**Hand-over after the visit: cordless tracked pool cleaner**

The customer is a garden brand that sells only online. They want a battery-driven pool cleaner on two tracks, for private owners. It brushes and filters the floor, the walls and the waterline by itself. Volume is 40,000 a year.

What they need:

- Pools up to 10 x 5 m and 3 m deep, with chlorinated or salt water at 10 to 35 °C. The robot lies in the sun between runs. IP68.
- 2.5 hours of cleaning on one charge, and a full recharge overnight.
- It holds 2 kg of wet leaves and sand. The owner empties it without tools and without touching the dirt.
- Let go at the edge, it sinks on its own. Owners who have to shake the air out of a cleaner send it back.
- At most 500 mm long, 450 mm wide and 290 mm high without the charging lead, and at most 9 kg dry.
- One person lifts it out with one hand, still full of water.
- The charging lead is put on with wet hands, with nothing to dry first and nothing that corrodes. If somebody trips over it, it must come away harmlessly. The mains unit is a separate project; its cord is round, 7 mm across.
- A small child's finger (the 5.6 mm test finger) must not reach the pump's moving parts, even with the cleaner open and its filter out.
- It travels as a single parcel and arrives ready to run. It has to survive drops of 0.8 m in its carton.
- Tracks and brush wear. The owner must be able to change them at home with an ordinary screwdriver, so that a worn part doesn't turn into a returned robot.

Layout, processes and suppliers are open.

## Design

## What the pool asks for

The floor is 50 m² and the walls, at 3 m everywhere, 90 m². A 264 mm brush at 0.15 m/s sweeps 0.264 x 0.15 x 9,000 s = 356 m² in 2.5 hours, or 2.5 passes. That sets brush width and speed.

Three load cases size the rest:

- **On a wall:** the tracks must carry about 4 N of submerged weight, with the basket empty, and 1 N of drag by friction.
- **Lifted out:** 8.1 kg plus an estimated 8 litres of water pull on the handle with about 160 N.
- **At 3 m:** 0.03 MPa presses on every dry box.

## Where everything sits

The basket stands in the middle, over the inlet, and lifts out under a lid. The track motors and the pump's motor share one dry box in front of it. The battery is a second dry box behind it.

| Choice | Taken | Alternative | Why it loses |
|---|---|---|---|
| Battery | behind the basket | flat under it | cells and two walls add 23 mm, which fits 290 mm, but the full basket sits higher, and the inlet has to pass through or beside the sealed case |
| Track drive | pinion in a ring gear, 4:1 | same gearmotor on the wheel axis | 1.5 N m at 92 rpm: 0.6 m/s, and no torque in hand |
| Brush drive | pinion in the left wheel's ring | own motor | one more motor and shaft seal |
| Charging | coil to coil | contacts | they corrode and need drying |
| Inlet lip | 6 mm over the floor | 10 mm | too little suction, below |

## Holding on to a wall

A closed lip of 214 x 164 mm surrounds the inlet. On a wall, the pump moves 10.5 m³/h, of which about 10 enter through a slot 6 mm high and 728 mm long. That is 0.64 m/s, contracting to about 0.9 m/s. The pressure, 0.5 x 1,000 x 0.9² = 405 Pa, acts on 0.035 m² and gives 14 N. The jet adds an estimated 2 N. At a friction of 0.5 the tracks hold 8 N against the 5 N needed. Half a kilo of sand in the basket would use up those 3 N, so the robot climbs the walls first, while its basket is empty. The waterline is harder: 0.3 litres of robot, or of water in it, above the surface weigh 3 N as well. How far it can rise before it slides has to be worked out.

With a 10 mm slot the suction falls to 14 x 0.36 = 5 N, and the tracks hold 3.5 N. The robot would slide off. So the lip stays at 6 mm, although it keeps coarse debris out.

## Two tracks and a brush from two gearmotors

Each track has its own 24 V gearmotor, so the robot steers by speed. A 13-tooth pinion of module 2 turns a 52-tooth ring inside the front wheel.

- **Needed, left wheel:** 4 N x 0.064 m = 0.26 N m for traction, and 0.3 N m x 4 = 1.2 N m for the brush. Together 1.5 N m.
- **Available:** 5.4 N m rated.
- **Bush behind the pinion:** at rated torque the teeth push with 1.5 / 0.013 / cos 20° = 123 N. Overhang raises that to about 213 N at the bush, or 213 / (14 x 12) = 1.3 MPa.

The brush is 84 mm across. Its fins reach 1.6 mm past the treads, below and ahead, so that they bend on floor and wall. It turns at 92 rpm and follows the left track, so it slows and reverses with it.

The tracks have no tensioner; their upper run hangs by 6 mm. Lugs run between two wheel flanges with 0.5 mm on each side. The inner flange is a ring that snaps on after the track.

## Water through the filter, not round it

The water rises through a 140 x 25 mm inlet and a rubber flap, and leaves the basket through four mesh panels. A 70 mm propeller throws it out through the lid's grille. The pump motor delivers 0.13 N m at 2,000 rpm on a wall, which is its rating: there is no margin.

A bulkhead closes the chassis round basket and pump. Suction would pull its thin lip off the wall, so fourteen ribs in the chassis hold it with prongs. An estimated 6% of the flow still bypasses the filter.

Fourteen vanes in the pump's outlet leave gaps of at most 4 mm, and a fence round its intake leaves about 4 mm. A vane would have to give 1.6 mm to let the 5.6 mm finger in; with eleven vanes and gaps of 5.4 mm, 0.2 mm would do. The three more vanes take a tenth of the outlet's open width. The flow this costs has to be measured, as the pump has nothing in hand.

The owner lifts the basket by its handle and opens a door in its bottom.

## Sinking level, lifting safely

Trapped air would keep the robot afloat. Eight pipes of 3 mm bore let it out. A bubble sticks there until 4 x 0.072 / 0.003 = 96 Pa, or 10 mm of water, pushes it off; the pipes are 15 mm tall. Two foam floats high in front and two steel plates low behind keep it upright.

The handle is part of the shell, with a 32 mm finger slot behind it. A knee under each end leads the pull into the flank, and two ties lead it on to each front post.

## Power and charging

Twelve cells of 3.0 Ah as 6S2P give 21.6 V x 6 Ah = 130 Wh. At 39 W that lasts 3.3 hours. On walls the pump takes 9 W more. If the walls get their share by area, 1.6 of the 2.5 hours, the charge lasts (130 - 9 x 1.6) / 39 = 3.0 hours. Cells of 2.5 Ah, with 108 Wh, would last only 2.4. The 2.5 hours take 39 x 2.5 + 9 x 1.6 = 112 Wh, so the cells may lose 14% with age.

The charging coils face each other through 2.2 mm of panel, 0.3 mm of gap, 2.2 mm of battery cover and 1.2 mm of plug: 5.9 mm. Two pairs of magnets hold the plug, so a tripped cord pulls it off. The mains unit must drive the coil and allow 25.2 V at 1 A into the pack, which takes six to seven hours.

One four-core cable runs from a gland along the left wall to an M12 plug on the motor box. Leads inside the battery lie in loops, so its cover can stand 60 mm off while they are plugged in.

## What the pieces are made of

At 40,000 a year almost every plastic piece earns a mould. Walls are mostly drafted by 0.6° or more, and windows where steel shuts on steel lean by 3°.

| Pieces | Material | Process |
|---|---|---|
| Chassis, bulkhead, throat, hood, lid liner, basket, door, basket handle | PP | injection moulded |
| Filter frames | PP | moulded over polyester mesh |
| Side frames, motor box and cover, impeller | PP-GF30 | injection moulded; bearing and seal seats reamed |
| Shell, deck, grip, hinge cover, rear housing and panel, side covers, wheel caps, grille, plug | ASA, for the sun | injection moulded |
| Wheels, guide rings, retainers, pinions, brush journal and plugs, latch | acetal, runs wet | injection moulded |
| Tracks, cord relief | TPU | injection moulded |
| Brush rings; tube; shaft | TPE; PVC; stainless 316 | moulded; extruded and sawn; turned and milled |
| Lid, light windows | PC | injection moulded |
| Battery case, cover, cell holders | PC-ABS V0 | injection moulded; case welded |
| Cell links | nickel-plated steel | stamped |
| Ballast, motor plates; latch spring | stainless 316, as 304 may pit in salt water | stamped; coiled |
| Floats; gland pad | closed-cell foam | foamed in a mould; die cut |
| Flaps; button | EPDM; silicone | die cut; compression moulded |
| Two circuit boards | FR4 | components placed and reflowed |

Bought: motors, lip seals, O-rings, bushes, cells, coils, magnets, gland, relief valve, connectors, lid cords, the lid's sealing strip, hinge pins, push-on washers, boards' components and A4 screws.

## Build and repair

1. Close the motor box with its O-ring (squeezed 22%) and thirteen screws, and leak-test it.
2. Weld up the battery, screw it and the panel to the rear housing, and push that onto the chassis.
3. Lower the motor unit in. The side frames centre on its noses; its feet are screwed down last.
4. Fit brush, pinions and side covers, then each track with its wheels.
5. Fit pump duct, bulkhead, floats and basket, then the finished top.

For a new track the owner pries off two caps, undoes two screws, slides track and wheels off together and pries two guide rings off the wheels. For a new brush, both tracks come off, then the pinion and the journal at the shaft's ends; then the shaft draws out sideways.

## Check against the brief

| Target | Verdict |
|---|---|
| 500 x 450 x 290 mm | met: 446 x 400 x 256 |
| 9 kg | met: 8.1 kg |
| 2.5 h | met by calculation: 3.0 h with 1.6 h on walls; aged cells, and cold ones at 10 °C, to be tested |
| Overnight recharge | to be tested with the mains unit; six to seven hours at 1 A |
| 10 x 5 m pool | 2.5 passes in 2.5 hours by calculation; navigation to be tested |
| Walls and waterline | 8 N against 5 N with the basket empty; to be tested, also with dirt in it: 0.5 kg of sand weighs 0.5 x 9.8 x (1 - 1 / 2.65) = 3 N under water and uses up the rest; not shown for the waterline, where 0.3 litres above the surface do the same |
| 3 m, IP68 | to be tested; the battery case's back sees about 0.5 x 0.03 x 73² / 2.5² = 13 MPa |
| Chlorine, salt, 10 to 35 °C, sun | to be tested |
| 2 kg of debris, clean hands | door catch carries about 10 N at 1.3 MPa; to be tested full |
| Sinks alone | to be tested; small air pockets may take 2 N off about 4 N |
| One-hand lift | missed: estimated 29 MPa at the handle's notches against a yield of 45, but 58 MPa when a jerk doubles the pull |
| Wet charging, trip release | no contacts; release estimated at 6 N, to be tested |
| 5.6 mm finger | to be tested: gaps are about 4 mm, but the vanes may give |
| Single parcel, 0.8 m drops | missed until the buyer's carrier takes the pack as dangerous goods: at 130 Wh it is over the 100 Wh up to which lithium batteries ship under simplified rules; drops to be tested; it travels assembled, but whether it may travel charged, ready to run, is open |
| Screwdriver repair | to be tested; the guide rings have to be pried over a 0.4 mm bead, and the screws at the brush shaft's ends are held by threadlocker |

Weak spots: the 6 mm lip stops coarse debris and grounds on higher drain covers; the pump has no torque in hand on walls; some water bypasses the filter.

## To do next

The model below doesn't have the stronger handle yet, and that holds up its release.

1. Strengthen the handle at its notches until it carries 320 N well below its yield of 45 MPa, since a jerk can double 29 MPa to 58. The notches' radius and the wall round them have to be worked out, and moulded handles pulled to prove them.
2. Ask the buyer whether the carrier takes packs over 100 Wh as dangerous goods, and how far charged.
3. Choose a stronger pump motor, since a wall takes all of the present one's 0.13 N m, and work out suction at the waterline and run time with it.
4. Ask the buyer which debris and drain covers the robot must cope with. If 6 mm is too low, try a soft lip that yields to them: with a rigid one at 10 mm, the same suction takes 1.7 times the flow and so about 4.6 times the pump's power, which the battery can't give for 2.5 hours.

design.py (build123d, millimetres) builds the pieces and their assembly, and ends with product, the parts list, where each made piece names the folder of its shop programs. Its other words: bodies: what moves as one, the first standing still; joins: how the copies of a body hold; joints: a tree, each at 0 in the pose drawn; after: joints that move first; holds_by: the pair that keeps a setting, or hand, or load; loose: taken away before the rest moves; stops: copies that meet at the end of a range; couples: gears, screws, belts and cables; rolls: how it runs on the floor; springs: their two ends; cables: drawn only; order: each copy with the way it comes from, and how far; show: about six seconds of the product at work; comes_out: pulls right out; along: threaded on before the wire is fixed; slings: cloth or cord fast to two bodies; limbs: a latch, tab or flap that bends as part of its piece; carries: the load of its use; yearly: how many are made in a year; spec: the ratings, loads, sizes and flows of such a product; drives: what moves each axis; tools: tool points with their payload. Part 1 of 4:

FILE: design.py
"""Cordless tracked pool cleaner: x to its right, y forward, z up; the origin lies on the floor between the axles."""

import math
from functools import cache

from build123d import *


# Mouldings
WALL = 2.5
DRAFT = 1
LEAST_DRAFT = 0.6
SHUT_OFF = 3  # the lean of a window's edge along which steel shuts on steel
CORNER_R, ROOT_R = 1.2, 0.8  # inside corners between walls, and at the roots of ribs and bosses
PLAY = 0.2
LEAD_IN = 0.5
SMALL_SCREW, SCREW, LARGE_SCREW = 2.9, 3.5, 3.9  # thread-forming screws, A4
PILOT = {SMALL_SCREW: 2.3, SCREW: 2.8, LARGE_SCREW: 3.1}
CLEAR = {SMALL_SCREW: 3.2, SCREW: 3.9, LARGE_SCREW: 4.3, 3: 3.2, 4: 4.3}
BOSS = {SMALL_SCREW: 6.4, SCREW: 7.6, LARGE_SCREW: 8.6}

# Tracks and wheels
HALF_WIDTH = 200
FRONT_AXLE, REAR_AXLE = (167.5, 68), (-167.5, 41)  # y, z
TRACK_X, TRACK_W, BAND = 163, 35, 3
TREAD_H, TREAD_ROOT, TREAD_TOP, TREAD_FLARE = 2.5, 7, 3.6, 2
LUG_H, LUG_ROOT, LUG_TIP, LUG_INSET = 5, 4.4, 2.8, 5.5
TRACK_LUGS, FRONT_TEETH, REAR_TEETH = 94, 38, 22
SAG_R = 2300  # the upper run hangs by 6 mm
FRONT_R, REAR_R = (axle[1] - TREAD_H - BAND / 2 for axle in (FRONT_AXLE, REAR_AXLE))  # pitch radii
WHEEL_X, WHEEL_L, WEB_Z, WEB, FLANGE_T = 164, 31.5, 22, 3, 2.5
WHEEL_TOOTH, WHEEL_RIM = 3.8, 2.5
STUB_D, HUB_D, STUB_END = 20, 26, 190.3
RETAINER_D, RETAINER_T, RETAINER_PILOT = 34, 3.2, 1
FRONT_CAP_R, REAR_CAP_R, CAP_WALL = 61, 35, 2
BEAD, BARB_W = 0.4, 10
GUIDE_Z, GUIDE_BEAD = 1.5, 0.4  # the groove of the ring that guides the track from inboard
GATE_FLAT = 0.8  # on that ring's rim: it keeps the gate's vestige off the track

# Gearing inside the front wheels
MODULE, PRESSURE_ANGLE, SHIFT, BACKLASH = 2, 20, 0.3, 0.3
PINION_TEETH, RING_TEETH = 13, 52
MESH = MODULE * (RING_TEETH - PINION_TEETH) / 2
DRIVE_ANGLE, BRUSH_ANGLE = 130, -45
DRIVE_AXIS, BRUSH_AXIS = ((FRONT_AXLE[0] + MESH * math.cos(math.radians(a)), FRONT_AXLE[1] + MESH * math.sin(math.radians(a))) for a in (DRIVE_ANGLE, BRUSH_ANGLE))
SHAFT_D, SHAFT_FLAT, SHAFT_END, SHAFT_THREAD = 8, 7, 166, 10
PINION_HUB, PINION_FACE, PINION_FLOOR = 19, 17, 3
BUSH_BORE, BUSH_OD, BUSH_L, BUSH_FLANGE, BUSH_T = 14, 16, 12, 22, 1
COLLAR_D, COLLAR_L = 16.4, 5.5  # it keeps the bush in its seat

# Brush: its soft fins reach 1.6 mm past the treads, below and ahead, and bend on floor and wall
BRUSH_R, BRUSH_RINGS, RING_L, BRUSH_FINS, FIN_T = 42, 12, 22, 10, 1.2
TUBE_AF, TUBE_WALL = 34, 2.5
BRUSH_HALF = BRUSH_RINGS * RING_L / 2
PLUG_DEPTH, PLUG_FLANGE = 12, 3
FLOOD_HOLES, FLOOD_D, FLOOD_PCD = 3, 4, 21  # in each plug: the tube floods and drains through them

# Side frames and their covers
FRAME_X, FRAME_T, FRAME_RIM = 144, 3, 162
FRAME_FRONT_R, FRAME_REAR_R = 56, 36
FRAME_SCREWS = [(138, 36), (108, 92), (-60, 26), (-60, 66)]
FRAME_ROOM = [(0.5, 0.5), (0, 0), (1.2, 0.3), (1.2, 0)]  # added to their sockets and holes in y and z: the second locates the frame, the last is a slot that levels it
FRAME_SEAT = 153
COVER_SCREWS, COVER_SINK, COVER_PEGS = [(116, 62), (-138, 41)], 3, [(88, 62), (-105, 38)]  # the screws are sunk behind the wheels
COVER_Y, COVER_WALL, COVER_PANEL_X = (-146, 124), 2.2, 173
COVER_PANEL = [(-128, 2, 6), (98, 2, 6), (27, 71, 18), (-128, 55, 6)]
COVER_LABEL, LABEL_DEEP = [(-45, 32.5, 3), (17, 36, 3), (17, 53, 3), (-45, 49.5, 3)], 0.4
COVER_SHELF, COVER_SHELF_Y, COVER_FOOT = [(150, 0, 0), (189.5, 0, 0), (189, 15.5, 3), (150, 33, 0)], (-126, 122), 13.5  # x and z of its section

# Chassis
FLOOR_Z, TUB_WALL, TUB_DRAFT = 16, 2.8, 1.4
TUB_HALF, TUB_REAR, TUB_FRONT, TUB_REAR_R, TUB_FRONT_R = 139, -144, 190, 60, 20
RIBS_END, RIB_COUNT, RIB_W, RIB_H = 50, 42, 2.6, 1.3  # on each side
FLARE_SIDE, FLARE_REAR, FLARE_H = 4.6, 7.8, 8
BRUSH_ROOM = BRUSH_R + 3
BAY_Y, BAY = -122, [(-140, -40, 0), (140, -40, 0), (140, 65, 0), (77, 139, 10), (-77, 139, 10), (-140, 65, 0)]  # recess for the battery
INLET_Y, INLET_W, INLET_L, INLET_TOP = -22, 140, 25, 38
LIP_HALF, LIP_Y, LIP_Z, LIP_T = 107, (-84, 80), 6, 2.2  # a closed lip round the inlet: at 10 m3/h the suction inside it presses the robot on a wall with 14 N
POSTS, POST_TOP = [(119, 50), (118, -58)], 140
POST_ROOM = [(0, 0), (1.4, 0), (0.6, 0.6), (1.4, 0.8)]  # added to their sockets and holes in x and y: the first locates the shell, the second is a slot that squares it
DRAIN_X, DRAIN_Y, DRAIN_W, DRAIN_L = 56, -103, 64, 28
FLAP_T, PEG_D, FLAP_HOLE, CLIP_D, FLAP_ROOT = 1.5, 4, 3.6, 11.5, 13
DRAIN_FLAP = (DRAIN_W, DRAIN_L, 3)

# Shell. A row is a plan outline in the plane z = height - slope * y: height, slope, half width, rear, front
SHELL_ROWS = [(121, 0.253, 157.5, -173.5, 226), (131, 0.236, 156.5, -172.5, 225), (140, 0.221, 155.5, -170.5, 224), (149, 0.206, 153.5, -163.5, 223),
              (160, 0.187, 151.5, -159, 221), (174, 0.163, 148, -155, 218), (189, 0.137, 142, -152, 213), (205, 0.11, 134, -149, 206),
              (217, 0.11, 128, -143, 199), (228, 0.11, 118, -133, 192), (236.5, 0.11, 98, -115, 180), (241.5, 0.11, 70, -90, 152)]
SHOULDER = SHELL_ROWS[7]
FULL_REAR, FULL_FRONT = 4.6, 7.5  # how square the plan's corners are
SKIRT_EDGE = [(-200, 175, 0), (62, 110.8, 14), (118, 121.5, 120), (180, 146, 24), (212, 118, 20), (240, 100, 0)]  # y, z, radius
HOOP_Y, OPENING_HALF, OPENING_REAR = 148, 109.5, -131
FACET = [(139, 162, 143), (139, 192, 130.8), (62, 174, 144.6)]  # y, z, x of the sunken facet on each flank
SHELL_WALL = 2.8
BRACE_T, TIE_Z, TIE_ANGLE = 2, 165, 35  # ribs that lead the handle's pull into the flanks and the front posts
KNEE_Y, KNEE = HOOP_Y + SHELL_WALL / 2, [(108, 188), (149, 144)]  # x and z of the free edge of the knee under each end of the hoop

# Crown of lid and deck: y, height of the dome, half width and height of the ridge
CROWN_ROWS = [(-141.5, 225, 32, 231), (-140.5, 227, 35, 237), (-138.5, 229, 37.5, 240), (-133, 231.5, 39.5, 241.7), (-125, 233, 41, 243.6), (-112, 234.5, 42, 246.3),
              (-96, 235.5, 42, 249.1), (-76, 236.5, 40.5, 251.9), (-54, 237, 37, 254.1), (-32, 237.5, 32.5, 255.4), (-10, 238, 29, 255), (12, 238, 27, 249),
              (34, 238, 27, 242.5), (56, 237.5, 27, 238.5), (78, 236, 27, 236.3), (102, 232.5, 27, 232.8), (126, 227.5, 27, 227.8), (152, 220, 27, 220.3)]
LID_INSET, LID_SEAM, LID_BAND, LID_BAND_OUT = 3.5, 78, 4.5, 0.5
RIDGE_ARC = (-12, -266.2, 522)  # y and z of the centre, and the radius, of the ridge's top
GRILLE = [(-26, -33, 5), (-38, -92, 150), (-35, -135.5, 14), (35, -135.5, 14), (38, -92, 150), (26, -33, 5)]
GRILLE_FLANGE, GRILLE_SLATS, SLAT_T, SLAT_DEEP, SLAT_SINK = 2.2, 11, 2, 5, (-20, -7.5)
VENTS, VENT_D = [(-16, -17), (16, -17)], 4
HINGE, HINGE_R, HINGE_HALF, HINGE_STRAIGHT, HINGE_TAPER, HINGE_TIP = (-142, 223), 5, 68, 50, 0.16, 8
PIVOT_D, LUGS, LUG_W, LID_OPENS, HINGE_SCREWS = 4, (-22, 22), 8, 111, (-44, 0, 44)
TETHER_D, TETHER_LID, TETHER_SHELL, TETHER_END = 1.5, (106.5, -72), (113.5, 24), 4
LINER_Z, CHANNEL_HALF = 173, 40
LINER_NOSE = [(63.2, 170, 0), (69.6, 202, 0), (70.5, 223, 0)]  # its walls end just inside the arc that clears the hood
LINER_SCREWS, LINER_SEAT = [(60, 28), (72, -72)], 221
LINER_PIPES = [(82, INLET_Y + v * 62) for v in (1, -1)]  # one over each corner of the basket lets its air out
PIPE_BORE, PIPE_D, PIPE_H = 3, 6.4, 15  # an air pipe is so tall that its column of air pushes a bubble off its mouth
DECK_SCREWS = [(115, 90), (113, 138)]
DIMPLE, DIMPLE_D, BLANK_D, BLANK_H = (-105, 112, 208), 26, 20, 1.2
DECK_SEAM, DECK_SEAM_TOP = 93, 207
POCKET_HALF, POCKET_Y, POCKET_Z = 54, 116, (199, 178.5)  # finger room: 32 mm behind the handle, and 30 under its grip
GRIP_Z, GRIP_R, GRIP_HALF, GRIP_L, GRIP_T, GRIP_SCREW = 218.5, 7, 53, 24, 2.8, (44.5, 159)
LATCH_HALF, LATCH_Y, LATCH_Z, LATCH_SLOPE, LATCH_TRAVEL = 34, (85, 106), (221, 236.2), 0.16, 5  # flush with the deck
LATCH_GAP = 0.6  # round the latch, and the radius of its seat's corners
LATCH_NOSE, LATCH_LIP, NOSE_HALF, TONGUE_HALF, TONGUE_TIP = 78.6, 231, 24, 14, 82
LATCH_SCREW, WASHER_T = (20, 95.5), 0.8
SPRING_D, SPRING_WIRE, SPRING_L, SPRING_AT = 6, 0.5, 13.5, (87.1, 224)

# Rear housing and panel
PANEL_HALF, PANEL_TOP, PANEL_TOP_HALF, PANEL_KNEE, PANEL_FOOT = 142.5, 145, 81, 73, 9.5
PANEL_T, PANEL_LEAN, PANEL_AT, PANEL_CURL = 2.2, 5, (-205, 58), 38
BEVEL_Z, BEVEL_RUN = 133, (6.5, 12)
ARCH = [(-136, -20, 0), (136, -20, 0), (70, 62.5, 18), (-70, 62.5, 18)]
BELLY, BELLY_PITCH = [(-199, 90, 0), (-199, 25.5, 37), (-80, 17, 0), (-80, 90, 0)], 7.5
HOUSING_FRONT, HOUSING_RISE = -106, 5
BUTTON, BUTTON_D, CHARGER = (-70, 101.5), 24, (41, 102.5)  # x, z
LAMPS, LAMP_W, LAMP_H = [(-36, 100.5), (-28, 100.5), (-20, 100.5), (-70, 122)], 5, 3.6
HOUSING_POSTS, CASE_SCREWS, LEG_SCREWS = [(101, 85), (101, 45)], [(102, 104), (102, 66)], [(127, 30)]
HOUSING_SCREWS, HOUSING_ROOM = [(-184, 58), (-184, 22)], (1.2, 0)  # y, z: through slots in the side frames, behind the idlers
SPIGOT_D, SPIGOT_ROOM = 4, [(1.2, 0), (1.2, 0.4)]  # added to the posts' holes in x and z: the upper slots set the housing's height, and the side frames centre it

# Battery module
CASE = [(-92, 58, 6), (92, 58, 6), (92, 122, 6), (81, 136, 6), (-81, 136, 6), (-92, 122, 6)]
CASE_FACE = [(-88, 68, 5), (88, 68, 5), (88, 119, 5), (79, 130, 5), (-79, 130, 5), (-88, 119, 5)]
CASE_Y, CASE_RIM, CASE_EAR, CASE_GAP = -128, -184, 3, 0.3
CELL_D, CELL_L, CELL_PITCH, SERIES, PACK_Y, PACK_Z = 18.4, 65, 19.6, 6, -152, 64.5
HOLDER_H, HOLDER_FOOT, LINK_T = 8, 2.6, 0.3
COIL_D, COIL_T, MAGNET_D, MAGNET_T, MAGNET_X = 46, 3.5, 10, 5, 30
BOARD_T, BOARD_R = 1.6, 4
BATTERY_BOARD, BATTERY_BOARD_AT = (116, 57), (-26, -177.5, 96.5)
BATTERY_BOARD_HOLES = [(-53, -20), (-53, 13), (36, -20), (36, 23)]
BATTERY_SOCKETS = {"link": (-47, -8), "pack": (-43, -22), "taps": (-46, 20), "probe": (-42, 12), "coil": (50, -15)}
CASE_GLAND, GLAND_D, GLAND_HOLE, GLAND_NUT, LINK_D = (-78.5, 74), 12, 12.2, 5, 6
GLAND_RING, GLAND_SEAT = (15, GLAND_D, 1.2), 1  # the flat seal under the gland and the relief valve, and the height to which it is squeezed
GLAND_PASS, GLAND_PAD, GLAND_PAD_HOLE, GLAND_PAD_T = 22, (29, 29, 12), 17.4, 8  # the chassis's hole for the link's plug, and the foam that closes it, squeezed to 6
DIRECTOR = 0.3  # the height of a ridge that melts in an ultrasonic weld
STEM_D, STEM_L, STEM_LIP, STEM_MAGNET, WELL_D, WELL_END, WELL_WALL = 8.4, 16.6, 0.5, (6, 3), 11.2, -181.2, 1.6  # the button's stem, and its well in the cover

# Charging plug
PLUG_R, PLUG_H, PLUG_SHOULDER, PLUG_TOP_R, PLUG_WALL, PLUG_FACE = 28, 36, 27, 21, 2.4, 1.2
EAR_HALF, EAR_W, PLUG_LEDGE = 39, 24, 1.3
FACE_HALF = EAR_HALF - 1.6  # flats on the face's ears leave 0.5 for the gate's vestige
RELIEF_R, RELIEF_NECK, RELIEF_L, CORD_D = 19, 7, 49, 7
FERRITE_D, FERRITE_L = 18, 30

# Motor unit and pump
BOX_HALF, BOX_Y, BOX_Z, BOX_WALL, BOX_FLANGE, BOX_R = 126.45, (80.5, 163.5), (48, 125), 3, 4.5, 4
CORD, GROOVE_W, GROOVE_DEEP, GROOVE_OUT = 3, 4, 2.35, 3.6
BOX_STEP, BOX_STEP_Y, BOX_SCREW_OUT, COVER_LIP = 10, 112, 10, 8  # behind the gearboxes the end walls step in, to give room for a screw
BOX_SCREWS = [*((x, BOX_Y[0] - BOX_SCREW_OUT) for x in (-112, -56, 0, 56, 112)), *((x, BOX_Y[1] + BOX_SCREW_OUT) for x in (-127, -76, -25, 25, 76, 127)),
              *((side * (BOX_HALF - BOX_STEP + BOX_SCREW_OUT), BOX_STEP_Y - 3) for side in (1, -1))]
BOX_FEET, FOOT_Z = [(100, 92), (100, 126)], 35
GEARBOX_X, GEARBOX_D, GEARBOX_L, CAN_L, GEARBOX_PCD, MOTOR_BOSS = 126, 36, 39.5, 57, 28, 2.5
SEAL_OD, SEAL_W, SEAL_BOSS, SEAL_PAD = 16, 7, 22, 129.6
NOSE_D, NOSE_END = 20.2, FRAME_X + FRAME_T + BUSH_L  # gearbox, seal and bush share one reamed bore in each of the box's noses, and the side frames centre on these
MOTOR_PLATE, MOTOR_PLATE_T, MOTOR_RING, MOTOR_RING_HOLE = (30, 30, 5), 0.8, (3, 1), 5.4  # steel plates spread the motor screws' load; in each hole lies an O-ring, squeezed by a fifth
PUMP_PLATE, PUMP_PLATE_T, PUMP_RING, PUMP_RING_HOLE = (54, 30, 10), 1.2, (4.5, 1.5), 7.8
PUMP_Y, PUMP_D, PUMP_L, PUMP_PCD, PUMP_SHAFT = 112, 52, 62, 38, 32
IMPELLER_D, IMPELLER_HUB, IMPELLER_Z, BLADES, BLADE_SWEEP, BLADE_PITCH, BLADE_T, BLADE_ROOT = 70, 15, (146, 166), 3, 88, 40, 2.6, 2.6
THROAT_Z, THROAT_R, HOOD_Y, HOOD_ROOF, HOOD_TOP = (146, 167.5), 36, 69.5, 213, 233
HOOD_SLOPE = [(153, 171), (88, HOOD_ROOF)]  # y, z: it passes under the finger room
VANES, VANE_PITCH, VANE_T = 14, 5.4, 2.4  # gaps of about 4, over the propeller and round its intake, keep out a child's finger
FENCE_PITCH, FENCE_BAR, FENCE_Z = 6, (2.2, 6), 131.5
DUCT_SCREWS = [(50, 84), (50, 140)]
SOCKET_AT, SOCKET_THREAD, SOCKET_TAIL, SOCKET_PITCH, SOCKET_NUT, LINK_PLUG_L = (-98.5, 96), 16, 15, 3.9, 3, 50.5  # M12 panel socket, M16 x 1.5
SOCKET_RING, SOCKET_GROOVE = (17, 1.5), (2, 1.2)  # the O-ring under its flange, and the width and depth of that ring's groove
MAIN_BOARD, MAIN_BOARD_AT = (90, 54), (-70, 112, 60)
MAIN_BOARD_HOLES = [(x, y) for x in (-41, 41) for y in (-23, 23)]
MAIN_SOCKETS = {"link": (-31, -12), "left": (-6, -21), "right": (11, -21), "pump": (28, -21)}

# Bulkhead, floats and trim ballast: flooded, the robot weighs 4 N, and its centre of buoyancy lies 7 mm over that of its mass
BULKHEAD_Z, BULKHEAD_T, BULKHEAD_FOOT, SEAM = THROAT_Z[0] + 2 * WALL, 2.2, 110, 0.4
LAND_GAP = 0.1  # below its foot the skirt thins to a lip, which lies along the chassis's wall down to the drive's axis
KEEPERS_Y, KEEPERS_X = (-82, -32, 18, 68, 118), (-75, -25, 25, 75)  # ribs in the chassis's sides and front hold that lip to the wall against the pump's suction
KEEPER_T, KEEPER_W, KEEPER_GRIP, KEEPER_LEAD, KEEPER_PLAY = 1.4, 5, 4, 3, 0.05
BULKHEAD_TOP = BULKHEAD_Z + BULKHEAD_T
BULKHEAD_SPRUE = (0, 172)
BULKHEAD_PIPES = [(50, 178), (113, -118)]  # they let the chassis's air out, whichever end is up
FLOAT_AT, FLOAT_SIZE, FLOAT_PEG, PEG_H = (93.5, 124), (73, 112, 29), 28, 18
FLOAT_HUMP, FLOAT_HUMP_Y = (30, 66, 50), -18  # it reaches up under the deck
FLOAT_NOTCH, KNEE_ROOM = 7, 3  # for the shell's knee; a float has one on each side, so that it fits left and right
BALLAST, BALLAST_T, BALLAST_HOLE, BALLAST_PLATES, BALLAST_POST = (226, 24, 4), 4, 8.4, 2, HOUSING_POSTS[1]

# Filter basket
BASKET_HALF, BASKET_Z, BASKET_TAPER, BASKET_R = (90, 70), (34, 159.5), 4, 14
BASKET_FLANGE, BASKET_RIM, BASKET_LIFT = 10, 169.5, 230
FILTER_Z, FILTER_HALF_H, FILTER_HALF_W, FILTER_BAR, MESH_T, MESH_INSET = 103, 48, (70, 50), 3, 0.3, 1.6
FILTER_DEEP, FILTER_FLANGE, FILTER_LAP, FILTER_BARB = 6, 2, 2.5, 0.5
DOOR_Z, CHIMNEY, CHIMNEY_TOP, INLET_FLAP = 31, (150, 46), 60, (144, 44, 3)
DOOR_HINGE, DOOR_PIN, KNUCKLE_X, KNUCKLE_D = (-88, 32.4), 3, (64.5, 74.5), 7.6
CATCH_W, CATCH_T, CATCH_Z, CATCH_BARB = 20, 1.6, 47, 0.8
HANDLE_W, HANDLE_SCREW = 24, 74
GASKET, GASKET_T, GASKET_RIB = (6.8, 13.2), 5, (1.4, 2.5)  # its edges, out from the basket's wall: it lies on the basket's rim and the bulkhead's collar, squeezed to 3.5 with 15 N
LINER_OUT = GASKET[1] + GASKET_RIB[0]
LINER_HALF, LINER_Y = BASKET_HALF[0] + LINER_OUT, (INLET_Y - BASKET_HALF[1] - LINER_OUT, INLET_Y + BASKET_HALF[1] + LINER_OUT)

SIDE, BACK = Plane.YZ, Plane.XZ  # sketches of y and z, along +x; sketches of x and z, along -y
UP, DOWN, RIGHT, LEFT, AHEAD, ASTERN = (0, 0, 1), (0, 0, -1), (1, 0, 0), (-1, 0, 0), (0, 1, 0), (0, -1, 0)
FACE = Plane((0, *PANEL_AT), RIGHT, (0, -math.cos(math.radians(PANEL_LEAN)), math.sin(math.radians(PANEL_LEAN))))  # the rear panel's flat


def tan(degrees):
    return math.tan(math.radians(degrees))


def polar(radius, degrees, centre=(0, 0)):
    return (centre[0] + radius * math.cos(math.radians(degrees)), centre[1] + radius * math.sin(math.radians(degrees)))


def both(places):
    """Each place and its twin on the left."""
    return [(side * x, *rest) for x, *rest in places for side in (1, -1)]


def rect(x0, x1, y0, y1, r=0):
    return [(x0, y0, r), (x1, y0, r), (x1, y1, r), (x0, y1, r)]


def centred(width, length, r=0, at=(0, 0)):
    return rect(at[0] - width / 2, at[0] + width / 2, at[1] - length / 2, at[1] + length / 2, r)


def outline(corners, grow=0):
    """A closed wire through corners (u, v, radius), anticlockwise, moved outward by grow."""
    spots, arcs = [Vector(u, v) for u, v, _ in corners], []
    for k, (_, _, r) in enumerate(corners):
        a, b = (spots[k] - spots[k - 1]).normalized(), (spots[(k + 1) % len(spots)] - spots[k]).normalized()
        turn = math.atan2(a.cross(b).Z, a.dot(b))
        tip = spots[k] + Vector(a.Y + b.Y, -a.X - b.X) * (grow / (1 + a.dot(b)))
        r = r and max(r + grow * math.copysign(1, turn), 0.3)
        reach = r * math.tan(abs(turn) / 2)
        arcs.append((tip - a * reach, tip + (b - a).normalized() * (r / math.cos(turn / 2) - r), tip + b * reach) if r else (tip,))
    edges = []
    for before, arc in zip(arcs[-1:] + arcs, arcs):
        edges += [Edge.make_line(before[-1], arc[0])] + ([Edge.make_three_point_arc(*arc)] if len(arc) > 1 else [])
    return Wire(edges)


def stack(sections, plane=Plane.XY):
    """A ruled solid through (wire, height) sections."""
    return Solid.make_loft([plane.offset(height).location * wire for wire, height in sections], ruled=True)


def prism(corners, start, end, draft=0, grow=0, plane=Plane.XY):
    """The outline at start, drawn to end and narrowing by draft on its way."""
    if not draft:
        return Solid.extrude(plane.offset(start).location * Face(outline(corners, grow)), plane.z_dir * (end - start))
    return stack([(outline(corners, grow), start), (outline(corners, grow - abs(end - start) * tan(draft)), end)], plane)


def across(corners, half=300, grow=0):
    """A side view, drawn across the robot."""
    return prism(corners, -half, half, grow=grow, plane=SIDE)


def peg(at, way, d, length, draft=DRAFT):
    """A round boss or hole, d across where it starts, narrowing by draft."""
    if not draft:
        return Solid.make_cylinder(d / 2, length, Plane(at, z_dir=way))
    return Solid.make_cone(d / 2, d / 2 - length * tan(draft), length, Plane(at, z_dir=way))


def opened_hole(plane, at, d, room, start, end, draft=0):
    """A hole that is wider than d by room along each of the plane's axes: a slot, where the two differ."""
    length, width = d + room[0], d + room[1]
    if length == width:
        return peg(plane.from_local_coords((*at, start)), plane.z_dir * math.copysign(1, end - start), width, abs(end - start), draft)
    return prism(centred(length, width, width / 2 - 0.1, at), start, end, draft, plane=plane)


def edges_in(part, plane, height=0):
    """The edges that lie so high over a plane."""
    return part.edges().filter_by(lambda edge: all(abs(plane.to_local_coords(edge @ t).Z - height) < 1e-3 for t in (0, 0.3, 0.6)))


def roots_in(part, plane, height=0):
    """The edges round what stands on the largest face at that height."""
    face = part.faces().filter_by(plane).filter_by(lambda f: abs(plane.to_local_coords(f.center()).Z - height) < 1e-3).sort_by(SortBy.AREA)[-1]
    return [edge for wire in face.inner_wires() for edge in wire.edges()]


def pilot(at, way, screw, depth):
    """The cored hole of a thread-forming screw, with its lead-in."""
    r = PILOT[screw] / 2
    return turned([(0, -LEAD_IN), (r + LEAD_IN, -LEAD_IN), (r + LEAD_IN, 0), (r, LEAD_IN), (r - (depth - LEAD_IN) * tan(LEAST_DRAFT), depth), (0, depth)], Plane(at, z_dir=way))


def air_pipe(spot, floor):
    """A pipe that stands on a wall whose underside lies at floor, and its bore."""
    return peg((*spot, floor + 1), UP, PIPE_D, PIPE_H - 1, LEAST_DRAFT), peg((*spot, floor + PIPE_H), DOWN, PIPE_BORE, PIPE_H + 1, -LEAST_DRAFT)


def turned(profile, plane=Plane.XY):
    """A solid of revolution through (radius, height) corners."""
    return plane.location * Solid.revolve(Face(Wire.make_polygon([(r, 0, z) for r, z in profile])), 360, Axis.Z)


def turned_round(corners, plane=Plane.XY):
    """A solid of revolution through (radius, height, rounding) corners."""
    return plane.location * Solid.revolve(BACK.location * Face(outline(corners)), 360, Axis.Z)


def d_bore(start, end, play=0.05):
    """The bore for a shaft of 8 with its flat toward +x: it has a lead-in at start, and fits at end."""
    way, taper, sections = math.copysign(1, end - start), abs(end - start) * tan(LEAST_DRAFT), []
    for out, z in ((taper + LEAD_IN, start), (taper, start + way * LEAD_IN), (0, end)):
        r, flat = (SHAFT_D + play) / 2 + out, SHAFT_FLAT - (SHAFT_D - play) / 2 + out
        half = math.sqrt(r * r - flat * flat)
        sections.append((Wire([Edge.make_three_point_arc((flat, half), (-r, 0), (flat, -half)), Edge.make_line((flat, -half), (flat, half))]), z))
    return stack(sections)


def evenly(rows, count, across_of):
    """So many rows at even steps along the line that across_of draws, on curves through the given rows that never overshoot."""
    steps = [math.dist(across_of(a), across_of(b)) for a, b in zip(rows, rows[1:])]
    rates = [[(v - u) / h for u, v in zip(a, b)] for a, b, h in zip(rows, rows[1:], steps)]
    slopes = [rates[0], *([2 * p * q / (p + q) if p * q > 0 else 0 for p, q in zip(a, b)] for a, b in zip(rates, rates[1:])), rates[-1]]
    out = []
    for i in range(count):
        s, k = i * sum(steps) / (count - 1), 0
        while k < len(steps) - 1 and s > steps[k]:
            s, k = s - steps[k], k + 1
        t, h = s / steps[k], steps[k]
        out.append([(1 + 2 * t) * (1 - t) ** 2 * a + t * (1 - t) ** 2 * h * p + t * t * (3 - 2 * t) * b + t * t * (t - 1) * h * q for a, b, p, q in zip(rows[k], rows[k + 1], slopes[k], slopes[k + 1])])
    return out


def on_face(x, z, depth=0):
    """The place at x and height z on the rear panel, so deep under its face; its z points out."""
    return FACE.location * Location((x, (z - PANEL_AT[1]) / FACE.y_dir.Z, -depth))


def shoulder_z(y):
    return SHOULDER[0] - SHOULDER[1] * y


# ---------------------------------------------------------------- chassis


def tub_spot(s, z, out):
    """The point of the chassis wall at height z, s along it from the middle of the rear, and out from its outer face."""
    straight, bend = TUB_HALF - TUB_REAR_R, TUB_REAR_R * math.pi / 2
    turn = min(max(s - straight, 0), bend) / TUB_REAR_R
    x = min(s, straight) + TUB_REAR_R * math.sin(turn)
    y = TUB_REAR + TUB_REAR_R * (1 - math.cos(turn)) + max(s - straight - bend, 0)
    (y0, z0, _), (y1, z1, _) = SKIRT_EDGE[:2]
    rim = z0 + (z1 - z0) * (y - y0) / (y1 - y0)
    flare = (FLARE_SIDE + (FLARE_REAR - FLARE_SIDE) * math.cos(turn)) * min((RIBS_END - y) / 60, 1)
    out += (z - FLOOR_Z) * tan(TUB_DRAFT) + flare * math.log1p(math.exp((z - rim) / FLARE_H + 1))
    return Vector(x + out * math.sin(turn), y - out * math.cos(turn), z)


def tub_section(z, out, ribbed):
    run = TUB_HALF - TUB_REAR_R + TUB_REAR_R * math.pi / 2 + RIBS_END - TUB_REAR - TUB_REAR_R
    steps = [(run * (k + 0.5) / RIB_COUNT + u * RIB_W / 2, out + RIB_H * (not u)) for k in range(RIB_COUNT) for u in (-1, 0, 1)] if ribbed else [(run * (k + 0.5) / 20, out) for k in range(20)]
    right = [tub_spot(s, z, o) for s, o in [*steps, (run, out)]]
    spots = [Vector(-p.X, p.Y, z) for p in reversed(right)] + right
    rear = Wire.make_polygon(spots, close=False).edges() if ribbed else [Edge.make_spline(spots, parameters=[-20, *(k - 19.5 for k in range(40)), 20])]
    half, y = right[-1].X, TUB_FRONT - TUB_FRONT_R
    r, x = half - TUB_HALF + TUB_FRONT_R, TUB_HALF - TUB_FRONT_R
    front = [Edge.make_line(right[-1], (half, y, z)), Edge.make_three_point_arc(*((*polar(r, a, (x, y)), z) for a in (0, 45, 90))), Edge.make_line((x, y + r, z), (-x, y + r, z)),
             Edge.make_three_point_arc(*((*polar(r, a, (-x, y)), z) for a in (90, 135, 180))), Edge.make_line((-half, y, z), spots[0])]
    return Wire([*rear, *front])


@cache
def tub_body(out=0, low=FLOOR_Z, ribbed=False):
    """The chassis as a solid, out from its outer face: it flares under the shell's skirt."""
    return Solid.make_loft([tub_section(low + (176 - low) * k / 13, out, ribbed) for k in range(14)])


def over_rim(drop=0):
    """All that lies above the chassis's rim, which stands just inside the skirt."""
    return across([(-200, 177 - drop, 0), (58, 114.5 - drop, 0), (150, 140 - drop, 0), (260, 140 - drop, 0), (260, 300, 0), (-200, 300, 0)])


def brush_room(grow=0):
    y, z = BRUSH_AXIS
    return across([(y - BRUSH_ROOM - 2.5, -40, 0), (300, -40, 0), (300, z + BRUSH_ROOM, 0), (y - BRUSH_ROOM, z + BRUSH_ROOM, BRUSH_ROOM)], grow=grow)


def battery_bay(grow=0):
    return prism(BAY, -BAY_Y - grow, 230, -DRAFT, grow, BACK)


def tub_hollows(grow=0):
    """What is cored from below: the shell's posts, the motor unit's posts and the inlet."""
    posts = [peg((x, y, FLOOR_Z - 1), UP, 14 + 2 * grow, POST_TOP - WALL - FLOOR_Z + 1 + grow * 2.2, LEAST_DRAFT + 0.2) for x, y in both(POSTS)]
    feet = [peg((x, y, FLOOR_Z - 1), UP, 10 + 2 * grow, FOOT_Z - WALL - FLOOR_Z + 1 + grow) for x, y in both(BOX_FEET)]
    return [*posts, *feet, prism(centred(INLET_W, INLET_L, 4, (0, INLET_Y)), FLOOR_Z - 1, INLET_TOP + (not grow), 3, grow)]


def bay_inside_y(z):
    return BAY_Y + 3.6 - (z - FLOOR_Z) * tan(LEAST_DRAFT)


def bay_wall():
    return prism(BAY, -BAY_Y - 5, 230, -DRAFT, TUB_WALL, BACK) & across([(-240, 0, 0), (bay_inside_y(0), 0, 0), (bay_inside_y(150), 150, 0), (-240, 150, 0)])


def basket_ribs():
    """They guide the basket to its place, and a closed one round the inlet seals under its door."""
    seat = centred(*CHIMNEY, 5, (0, INLET_Y))
    ribs, steps = [prism(seat, DOOR_Z, FLOOR_Z, -LEAST_DRAFT, 1.2) - prism(seat, DOOR_Z, FLOOR_Z, LEAST_DRAFT, -0.8)], [(-12, FLOOR_Z), (10, FLOOR_Z), (6, DOOR_Z + 12), (3, DOOR_Z + 12), (0, DOOR_Z), (-11, DOOR_Z)]
    for k in range(4):
        edge = BASKET_HALF[1 - k % 2] - (BASKET_Z[1] - BASKET_Z[0]) * tan(BASKET_TAPER) + 0.6
        rib = across([(edge + u, z, 0) for u, z in steps]) & prism(centred(2.2, 300), FLOOR_Z, DOOR_Z + 13, LEAST_DRAFT)
        ribs += [Pos(0, INLET_Y) * Rot(0, 0, 90 * k) * Pos(x, 0) * rib for x in (-38, 38)]
    return ribs


def lip_keepers():
    """Ribs up the inside of the walls; each ends in a prong, with a lead-in, that stands behind the bulkhead's lip."""
    top, lip, behind = BULKHEAD_FOOT, DRIVE_AXIS[1], -TUB_WALL - LAND_GAP - BULKHEAD_T - KEEPER_PLAY
    lean = lambda z: (top - z) * tan(LEAST_DRAFT)
    steps = [(-KEEPER_W - lean(FLOOR_Z), FLOOR_Z), (TUB_WALL, FLOOR_Z), (TUB_WALL, lip - 1), *((lean(z), z) for z in (lip - 1, lip + KEEPER_GRIP)), (-KEEPER_LEAD, top), (-KEEPER_W, top)]
    rib = across([(u, z, 0) for u, z in steps]) & prism(centred(KEEPER_T, 300), top + 1, FLOOR_Z, -LEAST_DRAFT)
    abeam = TUB_HALF - TUB_REAR - TUB_REAR_R * (2 - math.pi / 2)  # the way along the wall to y = 0
    flanks = [(tub_spot(abeam + min(y, RIBS_END), top, behind).X, y) for y in KEEPERS_Y]
    front = TUB_FRONT + (top - FLOOR_Z) * tan(TUB_DRAFT) + behind
    return [Pos(x, y) * Rot(0, 0, math.copysign(90, -x)) * rib for x, y in both(flanks)] + [Pos(x, front) * rib for x in KEEPERS_X]


def tub_pins():
    """Holes through the right wall, and through the wall of the battery's recess."""
    side = [pilot((FRAME_SEAT, y, z), LEFT, LARGE_SCREW, 20) for y, z in FRAME_SCREWS]
    slots = [opened_hole(BACK, spot, SPIGOT_D + PLAY, room, 1 - BAY_Y, -6 - BAY_Y) for post, room in zip(HOUSING_POSTS, SPIGOT_ROOM) for spot in both([post])]
    return side, [*slots, peg((CASE_GLAND[0], BAY_Y - 1, CASE_GLAND[1]), AHEAD, GLAND_PASS, 7)]


def nose_saddles():
    """The slots down which the motor box's noses go."""
    (y, z), r = DRIVE_AXIS, NOSE_D / 2 + SEAM
    return across([(y - r + 0.2, z - r, r - 0.3), (y + r - 0.2, z - r, r - 0.3), (y + r + 1.2, 160, 0), (y - r - 1.2, 160, 0)])


def drain_pegs(x):
    return [(x + u * (DRAIN_W / 2 - 9), DRAIN_Y + DRAIN_L / 2 - 5.5) for u in (-1, 0, 1)]


def post_socket(spot, room):
    """The socket of one of the shell's bosses, with its lead-in and the hole of its screw."""
    d = BOSS[LARGE_SCREW] + 2 * PLAY
    return [opened_hole(Plane.XY, spot, size, room, POST_TOP + start, POST_TOP + end, draft) for size, start, end, draft in ((CLEAR[LARGE_SCREW], -3, 0, 0), (d, 0, 3.2, -2), (d, 2.3, 3.2, -40))]


def make_chassis():
    inner_floor = FLOOR_Z + TUB_WALL
    (side_holes, rear_holes), lip = tub_pins(), rect(-LIP_HALF, LIP_HALF, *LIP_Y, 16)
    posts = [peg((x, y, 100), UP, 24, 50, 0) for x, y in both(POSTS)]
    with BuildPart() as room:
        add(tub_body(-TUB_WALL, inner_floor))
        add([brush_room(TUB_WALL), bay_wall(), *tub_hollows(WALL), *basket_ribs(), *lip_keepers()], mode=Mode.SUBTRACT)
    with BuildPart() as chassis:
        add(tub_body(ribbed=True))
        add([over_rim() - posts, brush_room(), battery_bay()], mode=Mode.SUBTRACT)
        # bosses for the side frames, the lip round the inlet, the sprue's stub and pegs for the drain flaps
        add([peg((side * FRAME_SEAT, y, z), (-side, 0, 0), BOSS[LARGE_SCREW], 15, -DRAFT) for y, z in FRAME_SCREWS for side in (1, -1)]
            + [prism(lip, FLOOR_Z + 1, LIP_Z, 2, LIP_T / 2) - prism(lip, FLOOR_Z + 1, LIP_Z, -2, -LIP_T / 2)]
            + [peg((0, INLET_Y + 34, FLOOR_Z + 1), DOWN, 5, FLOOR_Z + 1 - LIP_Z, 2)]
            + [peg((x, y, FLOOR_Z + 1), DOWN, PEG_D, 5, 0) for side in (1, -1) for x, y in drain_pegs(side * DRAIN_X)])
        add(room.part, mode=Mode.SUBTRACT)
        add(tub_hollows(), mode=Mode.SUBTRACT)
        add([nose_saddles(), *side_holes, *(hole.mirror(SIDE) for hole in side_holes), *rear_holes]
            + [hollow for spot, more in zip(both(POSTS), POST_ROOM) for hollow in post_socket(spot, more)]
            + [peg((x, y, FOOT_Z + 1), DOWN, SCREW + 1.3, 5, 0) for x, y in both(BOX_FEET)]  # wide, so that the side frames place the box before its feet are screwed down
            + [prism(centred(15, 11, 2, (side * DRAIN_X + u * 19, DRAIN_Y - 4)), FLOOR_Z - 1, inner_floor + 1) for side in (1, -1) for u in (-1, 0, 1)], mode=Mode.SUBTRACT)
    return chassis.part


# ---------------------------------------------------------------- shell, deck and lid


def plan_spot(row, degrees):
    height, slope, half, rear, front = row
    c, s = polar(1, degrees)
    full = FULL_FRONT if s > 0 else FULL_REAR
    r = (abs(c) ** full + abs(s) ** full) ** (-1 / full)
    y = r * s * (front if s > 0 else -rear)
    return Vector(r * c * half, y, height - slope * y)


@cache
def shell_body(wall=0):
    """The white shell as a closed dome, or the room so far inside it."""
    sections, rows = [], evenly(SHELL_ROWS, 26, lambda row: (row[0], row[2]))
    for k, (height, slope, half, rear, front) in enumerate(rows):
        low, high = rows[max(k - 1, 0)], rows[min(k + 1, len(rows) - 1)]
        lean = math.atan2(low[2] - high[2], high[0] - low[0])
        inset = wall * math.cos(lean)
        row = (height - wall * math.sin(lean), slope, half - inset, rear + 1.1 * inset, front - inset)
        sections.append(Wire([Edge.make_spline([plan_spot(row, 90 + 9 * j) for j in range(40)], periodic=True, parameters=list(range(41)))]))
    return Solid.make_loft(sections)


def over_shoulder(drop=0, front=HOOP_Y):
    """All above the shell's flat top, as far forward as the handle."""
    y = front + drop
    return across([(-220, shoulder_z(-220) - drop, 0), (y, shoulder_z(y) - drop, 0), (y + 3, 300, 0), (-220, 300, 0)])


def under_skirt(rise=0):
    return across([(-200, 20, 0), (240, 20, 0), *reversed(SKIRT_EDGE)], grow=rise)


def facets(sink=0):
    """The sunken facet on each flank, which runs out toward the rear."""
    low, high, tail = (Vector(x - sink, y, z) for y, z, x in FACET)
    normal = (high - low).cross(tail - low).normalized()
    plane = Plane(low, (tail - low).normalized(), normal if normal.X > 0 else -normal)
    spots = [plane.to_local_coords(p) for p in (low, low + (high - low) * 1.2, low + (high - low) * 1.2 + (tail - low) * 1.3, low + (tail - low) * 1.3)]
    right = prism([(p.X, p.Y, 5) for p in spots], 0, 12, -40, sink * 0.6, plane)
    return [right, right.mirror(SIDE)]


def shell_wells(grow=0):
    """The cores of the posts that stand on the chassis, and the seats of the hinge cover's bosses."""
    return ([peg((x, y, POST_TOP + 15 - grow), UP, 7.4 + 2 * grow, 70, -LEAST_DRAFT) for x, y in both(POSTS)]
            + [peg((x, HINGE[0], HINGE[1] - 8 - grow), UP, 6.2 + 2 * grow, 10, -DRAFT) for x in HINGE_SCREWS])


def basket_opening():
    corners = [(OPENING_HALF, OPENING_REAR, 44), (OPENING_HALF, HOOP_Y - 6, 14)]
    return prism(corners + [(-x, y, r) for x, y, r in reversed(corners)], 180, 230)


def finger_room():
    return prism(rect(-POCKET_HALF, POCKET_HALF, HOOP_Y - 12, HOOP_Y + 4, 0.5), 170, GRIP_Z, 3, WALL + 2)


def knee_side(grow=0):
    """The right knee as seen from behind, drawn through the robot."""
    (x0, z0), (x1, z1) = KNEE
    return prism([(x0, z0, 0), (x1, z1, 0), (x1 + 10, z1, 0), (x1 + 10, z0, 0)], -200, 0, grow=grow, plane=BACK)


def shell_braces():
    """On each side a knee under the hoop's end, and two splayed ties from the front post to the flank."""
    (x, y), (_, high), (_, low) = POSTS[0], *KNEE
    knee = knee_side() & prism(centred(400, BRACE_T, at=(0, KNEE_Y)), high, low, LEAST_DRAFT)
    tie = prism(rect(3, 45, -BRACE_T / 2, BRACE_T / 2), shoulder_z(y), TIE_Z, LEAST_DRAFT)
    right = [knee, *(Pos(x, y) * Rot(0, 0, way * TIE_ANGLE) * tie for way in (1, -1))]
    return right + [brace.mirror(SIDE) for brace in right]


def make_shell():
    with BuildPart() as room:
        add(shell_body(SHELL_WALL))
        split(bisect_by=SIDE)
        add(over_shoulder(SHELL_WALL), mode=Mode.SUBTRACT)
        fillet(room.edges(Select.NEW).filter_by(GeomType.BSPLINE), CORNER_R)
        mirror(about=SIDE)
        add(shell_wells(2.2), mode=Mode.SUBTRACT)
        add(facets(SHELL_WALL), mode=Mode.SUBTRACT)
        add(shell_braces(), mode=Mode.SUBTRACT)
        add([peg((x, y, shoulder_z(y) - 4), UP, 7, 3, -DRAFT) for x, y in both(DECK_SCREWS)] + [peg((x, y, POST_TOP), UP, BOSS[LARGE_SCREW], 14, -DRAFT) for x, y in both(POSTS)]
            + [peg((*spot, GRIP_Z - GRIP_R + GRIP_T), UP, BOSS[SMALL_SCREW] - 0.6, 12, -DRAFT) for spot in both([GRIP_SCREW])], mode=Mode.SUBTRACT)
    with BuildPart() as shell:
        add(shell_body())
        add(over_shoulder(), mode=Mode.SUBTRACT)
        ledge = shell.faces().filter_by(GeomType.PLANE).sort_by(SortBy.AREA).filter_by(lambda f: f.normal_at().Z > 0.9)[-1]
        fillet(ledge.edges().filter_by(GeomType.LINE, reverse=True), 3)
        add([under_skirt(), *facets()], mode=Mode.SUBTRACT)
        add(room.part, mode=Mode.SUBTRACT)
        add([basket_opening(), finger_room(), *shell_wells()], mode=Mode.SUBTRACT)
        add([pilot((x, y, POST_TOP), UP, LARGE_SCREW, 16) for x, y in both(POSTS)] + [pilot((*spot, GRIP_Z - GRIP_R + GRIP_T), UP, SMALL_SCREW, 7.3) for spot in both([GRIP_SCREW])]
            + [peg((x, y, shoulder_z(y) - 5), UP, CLEAR[SMALL_SCREW], 7, 0) for x, y in both(DECK_SCREWS)]
            + [peg((x, y, shoulder_z(y) - 5), UP, TETHER_D + 2 * PLAY, 7, 0) for x, y in both([TETHER_SHELL])]
            + [peg((x, HINGE[0], HINGE[1] - 11), UP, CLEAR[SMALL_SCREW], 4, 0) for x in HINGE_SCREWS], mode=Mode.SUBTRACT)
    return shell.part


def grip_body(inset=0):
    rear, low = HOOP_Y + 0.8, GRIP_Z - GRIP_R
    side = across([(rear, low, GRIP_R - 0.1), (rear + GRIP_L, low, 3), (rear + GRIP_L + 0.3, 230, 0), (rear - 0.3, 230, 0)], grow=-inset)
    return side & prism(centred(2 * GRIP_HALF, 100, at=(0, rear)), GRIP_Z + 1, low - 1, DRAFT, -inset)


def over_grip():
    """All above the grip's rim, which follows the hoop's skin."""
    front = HOOP_Y + GRIP_L + 1.5
    return across([(100, GRIP_Z, 0), (HOOP_Y + 16, GRIP_Z, 0), (front, GRIP_Z - 2.6, 0), (220, GRIP_Z - 2.6, 0), (220, 260, 0), (100, 260, 0)])


def make_grip():
    """The round underside of the handle: a trough that bears on the edge of the shell's hoop."""
    with BuildPart() as grip:
        add(grip_body())
        add(grip_body(GRIP_T) - [prism(centred(1.6, 60, at=(x, HOOP_Y)), GRIP_Z - GRIP_R, GRIP_Z + 1, DRAFT) for x in (-32, -16, 0, 16, 32)], mode=Mode.SUBTRACT)
        add([over_grip(), *(peg((*spot, GRIP_Z - GRIP_R), UP, CLEAR[SMALL_SCREW], GRIP_R, 0) for spot in both([GRIP_SCREW]))], mode=Mode.SUBTRACT)
    return grip.part


def crown_half(y):
    """The crown follows the shoulder, a little inside it."""
    full, reach = (FULL_FRONT, SHOULDER[4] - LID_INSET) if y > 0 else (FULL_REAR, -SHOULDER[3] - LID_INSET)
    return (SHOULDER[2] - LID_INSET) * (1 - abs(y / reach) ** full) ** (1 / full) + 1

@cache
def crown_body(wall=0):
    """The dome of lid and deck with the ridge of the outlet duct, or the room so far inside it. It reaches below the shoulder."""
    sections = []
    for k, (y, dome, ridge, top) in enumerate(evenly(CROWN_ROWS, 34, lambda row: (row[0], crown_half(row[0]), row[3]))):
        half = crown_half(y) - wall * 0.9
        y, sink = y + wall * max(1 - k / 9, 0), wall * min(0.45 + k / 6, 1)
        base, ridge = shoulder_z(y) - 2 - wall * 0.5, ridge - wall * 0.3
        rise, run = dome - sink - base, half - ridge
        poles = [(half, base), (half - 0.07 * run, base + 0.6 * rise), (half - 0.33 * run, base + 0.92 * rise), (half - 0.78 * run, base + 0.98 * rise), (ridge, top - sink)]
        right, left = ([Vector(side * x, y, z) for x, z in poles] for side in (1, -1))
        sections.append(Wire([Edge.make_bezier(*right), Edge.make_line(right[-1], left[-1]), Edge.make_bezier(*left[::-1]), Edge.make_line(left[0], right[0])]))
    return Solid.make_loft(sections)


def ridge_drum(sink=0, shift=(0, 0)):
    """The drum on which the ridge's top lies."""
    y, z, r = RIDGE_ARC
    return peg((-150, y + shift[0], z + shift[1]), RIGHT, 2 * (r - sink), 300, 0)


def hinge_section(r, drop=0, heel=0.2):
    y, z = HINGE
    return outline([(y - r - heel, z - 10, 0), (y + r + 0.2, z - 10, 0), (y + r, z + r - drop, r - 0.1), (y - r, z + r - drop, r - 0.1)])


def hinge_barrel(r, half, tip=0, heel=0.2):
    """The round-topped bar along the hinge line; it tapers toward its ends, whose tips run down into the shoulder."""
    rows = [(hinge_section(r, 0, heel), HINGE_STRAIGHT), (hinge_section(r - (half - HINGE_STRAIGHT) * HINGE_TAPER, 0, heel), half), *([(hinge_section(1, 2.4), half + tip)] if tip else [])]
    return stack([(section, -x) for section, x in reversed(rows)] + rows, SIDE)


def hinge_notch():
    """Its ends lean, and so does its back, which lies behind the lid."""
    (y, z), r, half = HINGE, HINGE_R + 0.8, HINGE_HALF + HINGE_TIP + 0.8
    return hinge_barrel(r, half + 1.5, heel=1) & prism(centred(2 * half, 30, at=(0, y)), z + r + 1, z - 11, -SHUT_OFF, -r * tan(SHUT_OFF))


def lid_tongue():
    """It reaches under the latch, and its bevel pushes that aside as the lid shuts."""
    edge, top = LID_SEAM - 0.5, LATCH_LIP - 0.3
    side = [(edge - 2.3, top - 3.8, 1), (TONGUE_TIP - 1.6, top - 3.8, 0), (TONGUE_TIP, top - 1.6, 0), (TONGUE_TIP, top, 0), (edge + 0.2, top, 0), (edge - 0.1, top + 4.6, 0), (edge - 2.6, top + 4.6, 0)]
    return across(side) & prism(centred(2 * TONGUE_HALF, 30, at=(0, edge)), top - 4, top + 6, DRAFT)


def make_lid():
    with BuildPart() as room:
        add(crown_body(WALL))
        add([peg((x, y, LINER_SEAT + WALL), UP, BOSS[SCREW], 25, -DRAFT) for x, y in both(LINER_SCREWS)], mode=Mode.SUBTRACT)
    with BuildPart() as lid:
        add(crown_body())
        add(crown_body(-LID_BAND_OUT) - over_shoulder(-LID_BAND))  # the band along its edge
        add(over_shoulder(front=LID_SEAM - 0.5) & across(rect(-200, LID_SEAM - 0.5, 100, 300)), mode=Mode.INTERSECT)
        add(room.part, mode=Mode.SUBTRACT)
        add(lid_tongue())
        add(hinge_notch(), mode=Mode.SUBTRACT)
        add([prism(GRILLE, 232, 270, grow=0.05), *(peg((x, y, 245), UP, VENT_D, 20, 0) for x, y in VENTS)]
            + [pilot((x, y, LINER_SEAT + WALL), UP, SCREW, 11.5) for x, y in both(LINER_SCREWS)], mode=Mode.SUBTRACT)
    return lid.part


def make_grille():
    ys = [y for _, y, _ in GRILLE]
    pitch = (max(ys) - min(ys) - WALL) / GRILLE_SLATS
    with BuildPart() as slots:
        add([prism(rect(x0, x1, y + SLAT_T, y + pitch), 258, 225, 0.7) for y in (min(ys) + 0.5 + k * pitch for k in range(GRILLE_SLATS)) for x0, x1 in ((-45, -22), (-20.4, 20.4), (22, 45))])
        add(prism(centred(100, 140, at=(0, -80)), 225, 262) - ridge_drum(0, SLAT_SINK))
        add(prism(GRILLE, 262, 225, DRAFT, -1.8), mode=Mode.INTERSECT)
    with BuildPart() as grille:
        add(prism(GRILLE, 258, 225, LEAST_DRAFT) & ridge_drum(-0.3))
        add(prism(GRILLE, 225, 258, grow=GRILLE_FLANGE) & (ridge_drum(WALL + 0.5) - ridge_drum(WALL + 2.5)) & across(rect(-126, 0, 200, 300)))  # flange under the lid
        add([ridge_drum(SLAT_DEEP, SLAT_SINK), slots.part], mode=Mode.SUBTRACT)
    return grille.part


POCKET = rect(-POCKET_HALF, POCKET_HALF, POCKET_Y + 1, 190, 10)


def finger_floor(grow=0):
    """All above the finger room's floor."""
    high, low = POCKET_Z
    return across([(2 * POCKET_Y - HOOP_Y, 2 * high - low, 0), (HOOP_Y, low, 0), (200, low, 0), (200, 260, 0), (2 * POCKET_Y - HOOP_Y, 260, 0)], grow=grow)


def deck_recesses(grow=0):
    (x, y, z), r = DIMPLE, DIMPLE_D / 2 + 0.7 * grow
    bowl = turned_round([(0, 0, 0), (r, 0, 0 if grow else ROOT_R), (r + 26 * tan(24), 26, 0), (0, 26, 0)], Plane((x, y, z - grow)))
    return [prism(rect(-LATCH_HALF, LATCH_HALF, LATCH_Y[0], LATCH_Y[1] + LATCH_TRAVEL, 4), LATCH_Z[0] - grow, 250, -DRAFT, LATCH_GAP + grow),
            prism(POCKET, POCKET_Z[1] - 6, 250, -2, grow) & finger_floor(grow),
            bowl - peg((x, y, z + BLANK_H - grow), DOWN, BLANK_D - grow, 5, -10)]


def nose_notch():
    return prism(rect(-NOSE_HALF - 0.1, NOSE_HALF + 0.1, LID_SEAM - 2, LATCH_Y[0] + 1), LATCH_Z[0] + 4, 240, -SHUT_OFF)


def make_deck():
    seat, pocket, dimple = (recess.solid() for recess in deck_recesses())
    seat_wall, pocket_wall, dimple_wall = deck_recesses(WALL)
    with BuildPart() as room:
        add(crown_body(WALL))
        add(pocket_wall, mode=Mode.SUBTRACT)
        fillet(room.edges(Select.NEW).filter_by(GeomType.BSPLINE).filter_by_position(Axis.Y, LID_SEAM, HOOP_Y), CORNER_R)
        add([seat_wall, dimple_wall, *(peg((x, y, 185), UP, BOSS[SMALL_SCREW], 40, -DRAFT) for x, y in both(DECK_SCREWS))], mode=Mode.SUBTRACT)
    with BuildPart() as deck:
        add(crown_body())
        add(over_shoulder(), mode=Mode.INTERSECT)
        add(pocket_wall - over_shoulder(front=200))  # the finger room's floor hangs below the shoulder
        add(across(rect(LID_SEAM + 0.5, HOOP_Y - 0.3, 100, 300)), mode=Mode.INTERSECT)
        add([seat.fillet(LATCH_GAP, seat.faces().sort_by(Axis.Z)[0].edges()), pocket.fillet(CORNER_R, pocket.edges().filter_by(lambda edge: edge.bounding_box().max.Z < POCKET_Z[0] + 1)), dimple], mode=Mode.SUBTRACT)
        add(room.part, mode=Mode.SUBTRACT)
        add([prism(centred(24, 0.6, at=(side * (SHOULDER[2] - 6), DECK_SEAM)), 185, DECK_SEAM_TOP) - crown_body(0.4) for side in (1, -1)], mode=Mode.SUBTRACT)  # a fine seam on each flank
        x, y = LATCH_SCREW
        spring_end = SPRING_AT[0] + SPRING_L
        add([prism(centred(9, 2.4, at=(0, spring_end + 1.2)), LATCH_Z[0] - 1, LATCH_Z[0] + 6.1), *(prism(centred(1.8, 4, at=(side * 4.3, spring_end - 1)), LATCH_Z[0] - 1, LATCH_Z[0] + 3) for side in (1, -1))])  # the spring's seat
        add([prism(rect(side * x - 3.45, side * x + 3.45, y - 3.3, y + 3.3 + LATCH_TRAVEL, 3.29), LATCH_Z[0] - 4, LATCH_Z[0] + 1) for side in (1, -1)] + [nose_notch()]
            + [pilot((x, y, shoulder_z(y) - 0.3), UP, SMALL_SCREW, 17.5 if y < LATCH_Y[1] else 16) for x, y in both(DECK_SCREWS)], mode=Mode.SUBTRACT)
    return deck.part


# ---------------------------------------------------------------- rear housing and panel


def hump(y, inset=0):
    """The outline of the rear housing at y: it grows a little toward the chassis. Inside, the corners of its feet keep a radius of 2."""
    f = (y - PANEL_AT[0]) / (HOUSING_FRONT - PANEL_AT[0])
    half, top, foot = PANEL_HALF + 1.5 * f, PANEL_TOP + HOUSING_RISE * f, PANEL_FOOT - 2 * f
    corners = [(half, foot, max(3, inset + 2)), (half, PANEL_KNEE + HOUSING_RISE * f, 25), (PANEL_TOP_HALF + f, top, 20)]
    return outline(corners + [(-x, z, r) for x, z, r in reversed(corners)], -inset), -y


def nose(inset=0):
    """All ahead of the panel's face: a leaning flat that curls under at the legs and is bevelled along its top."""
    at = lambda z: PANEL_AT[0] + (z - PANEL_AT[1]) * tan(PANEL_LEAN)
    side = across([(at(190), 190, 0), (at(21), 21, PANEL_CURL), (at(21) + 60, -14, 0), (-60, -14, 0), (-60, 190, 0)], grow=-inset)
    run, drop = BEVEL_RUN
    corners = [(-250, -80, 0), (250, -80, 0), (250, -6, 0), (PANEL_TOP_HALF - 4, BEVEL_Z, 14), (4 - PANEL_TOP_HALF, BEVEL_Z, 14), (-250, -6, 0)]
    start = Vector(0, at(BEVEL_Z) + inset * math.hypot(run, drop) / drop, 0) - Vector(0, run, drop) * 2
    return side & Solid.extrude(Location(start) * BACK.location * Face(outline(corners)), Vector(0, run, drop) * 6).fuse(across(rect(start.Y + 6 * run - 1, 0, -40, 220)))


def arch(grow=0):
    return prism(ARCH, 215, 80, DRAFT, grow + 0.2, BACK)


def housing_cup(inset=0):
    return stack([hump(-212, inset), hump(HOUSING_FRONT + inset, inset)], BACK) & nose(PANEL_T + inset)


def housing_body(inset=0, ribbed=False):
    """The rear housing as a solid, so far inside its outer face."""
    steps = [(BELLY_PITCH * k + u * RIB_W / 2, RIB_H * (not u)) for k in range(-15, 16) for u in (-1, 0, 1)]
    belly = stack([(outline(BELLY, out), x) for x, out in [(-150, 0), *steps, (150, 0)]], SIDE) if ribbed else across(BELLY, grow=-inset)
    return housing_cup(inset) - (arch(inset) - belly)


def panel_bosses():
    """x, y, z of the ends of the panel's bosses."""
    return [(x, CASE_RIM - WALL, z) for x, z in both(CASE_SCREWS + LEG_SCREWS)]
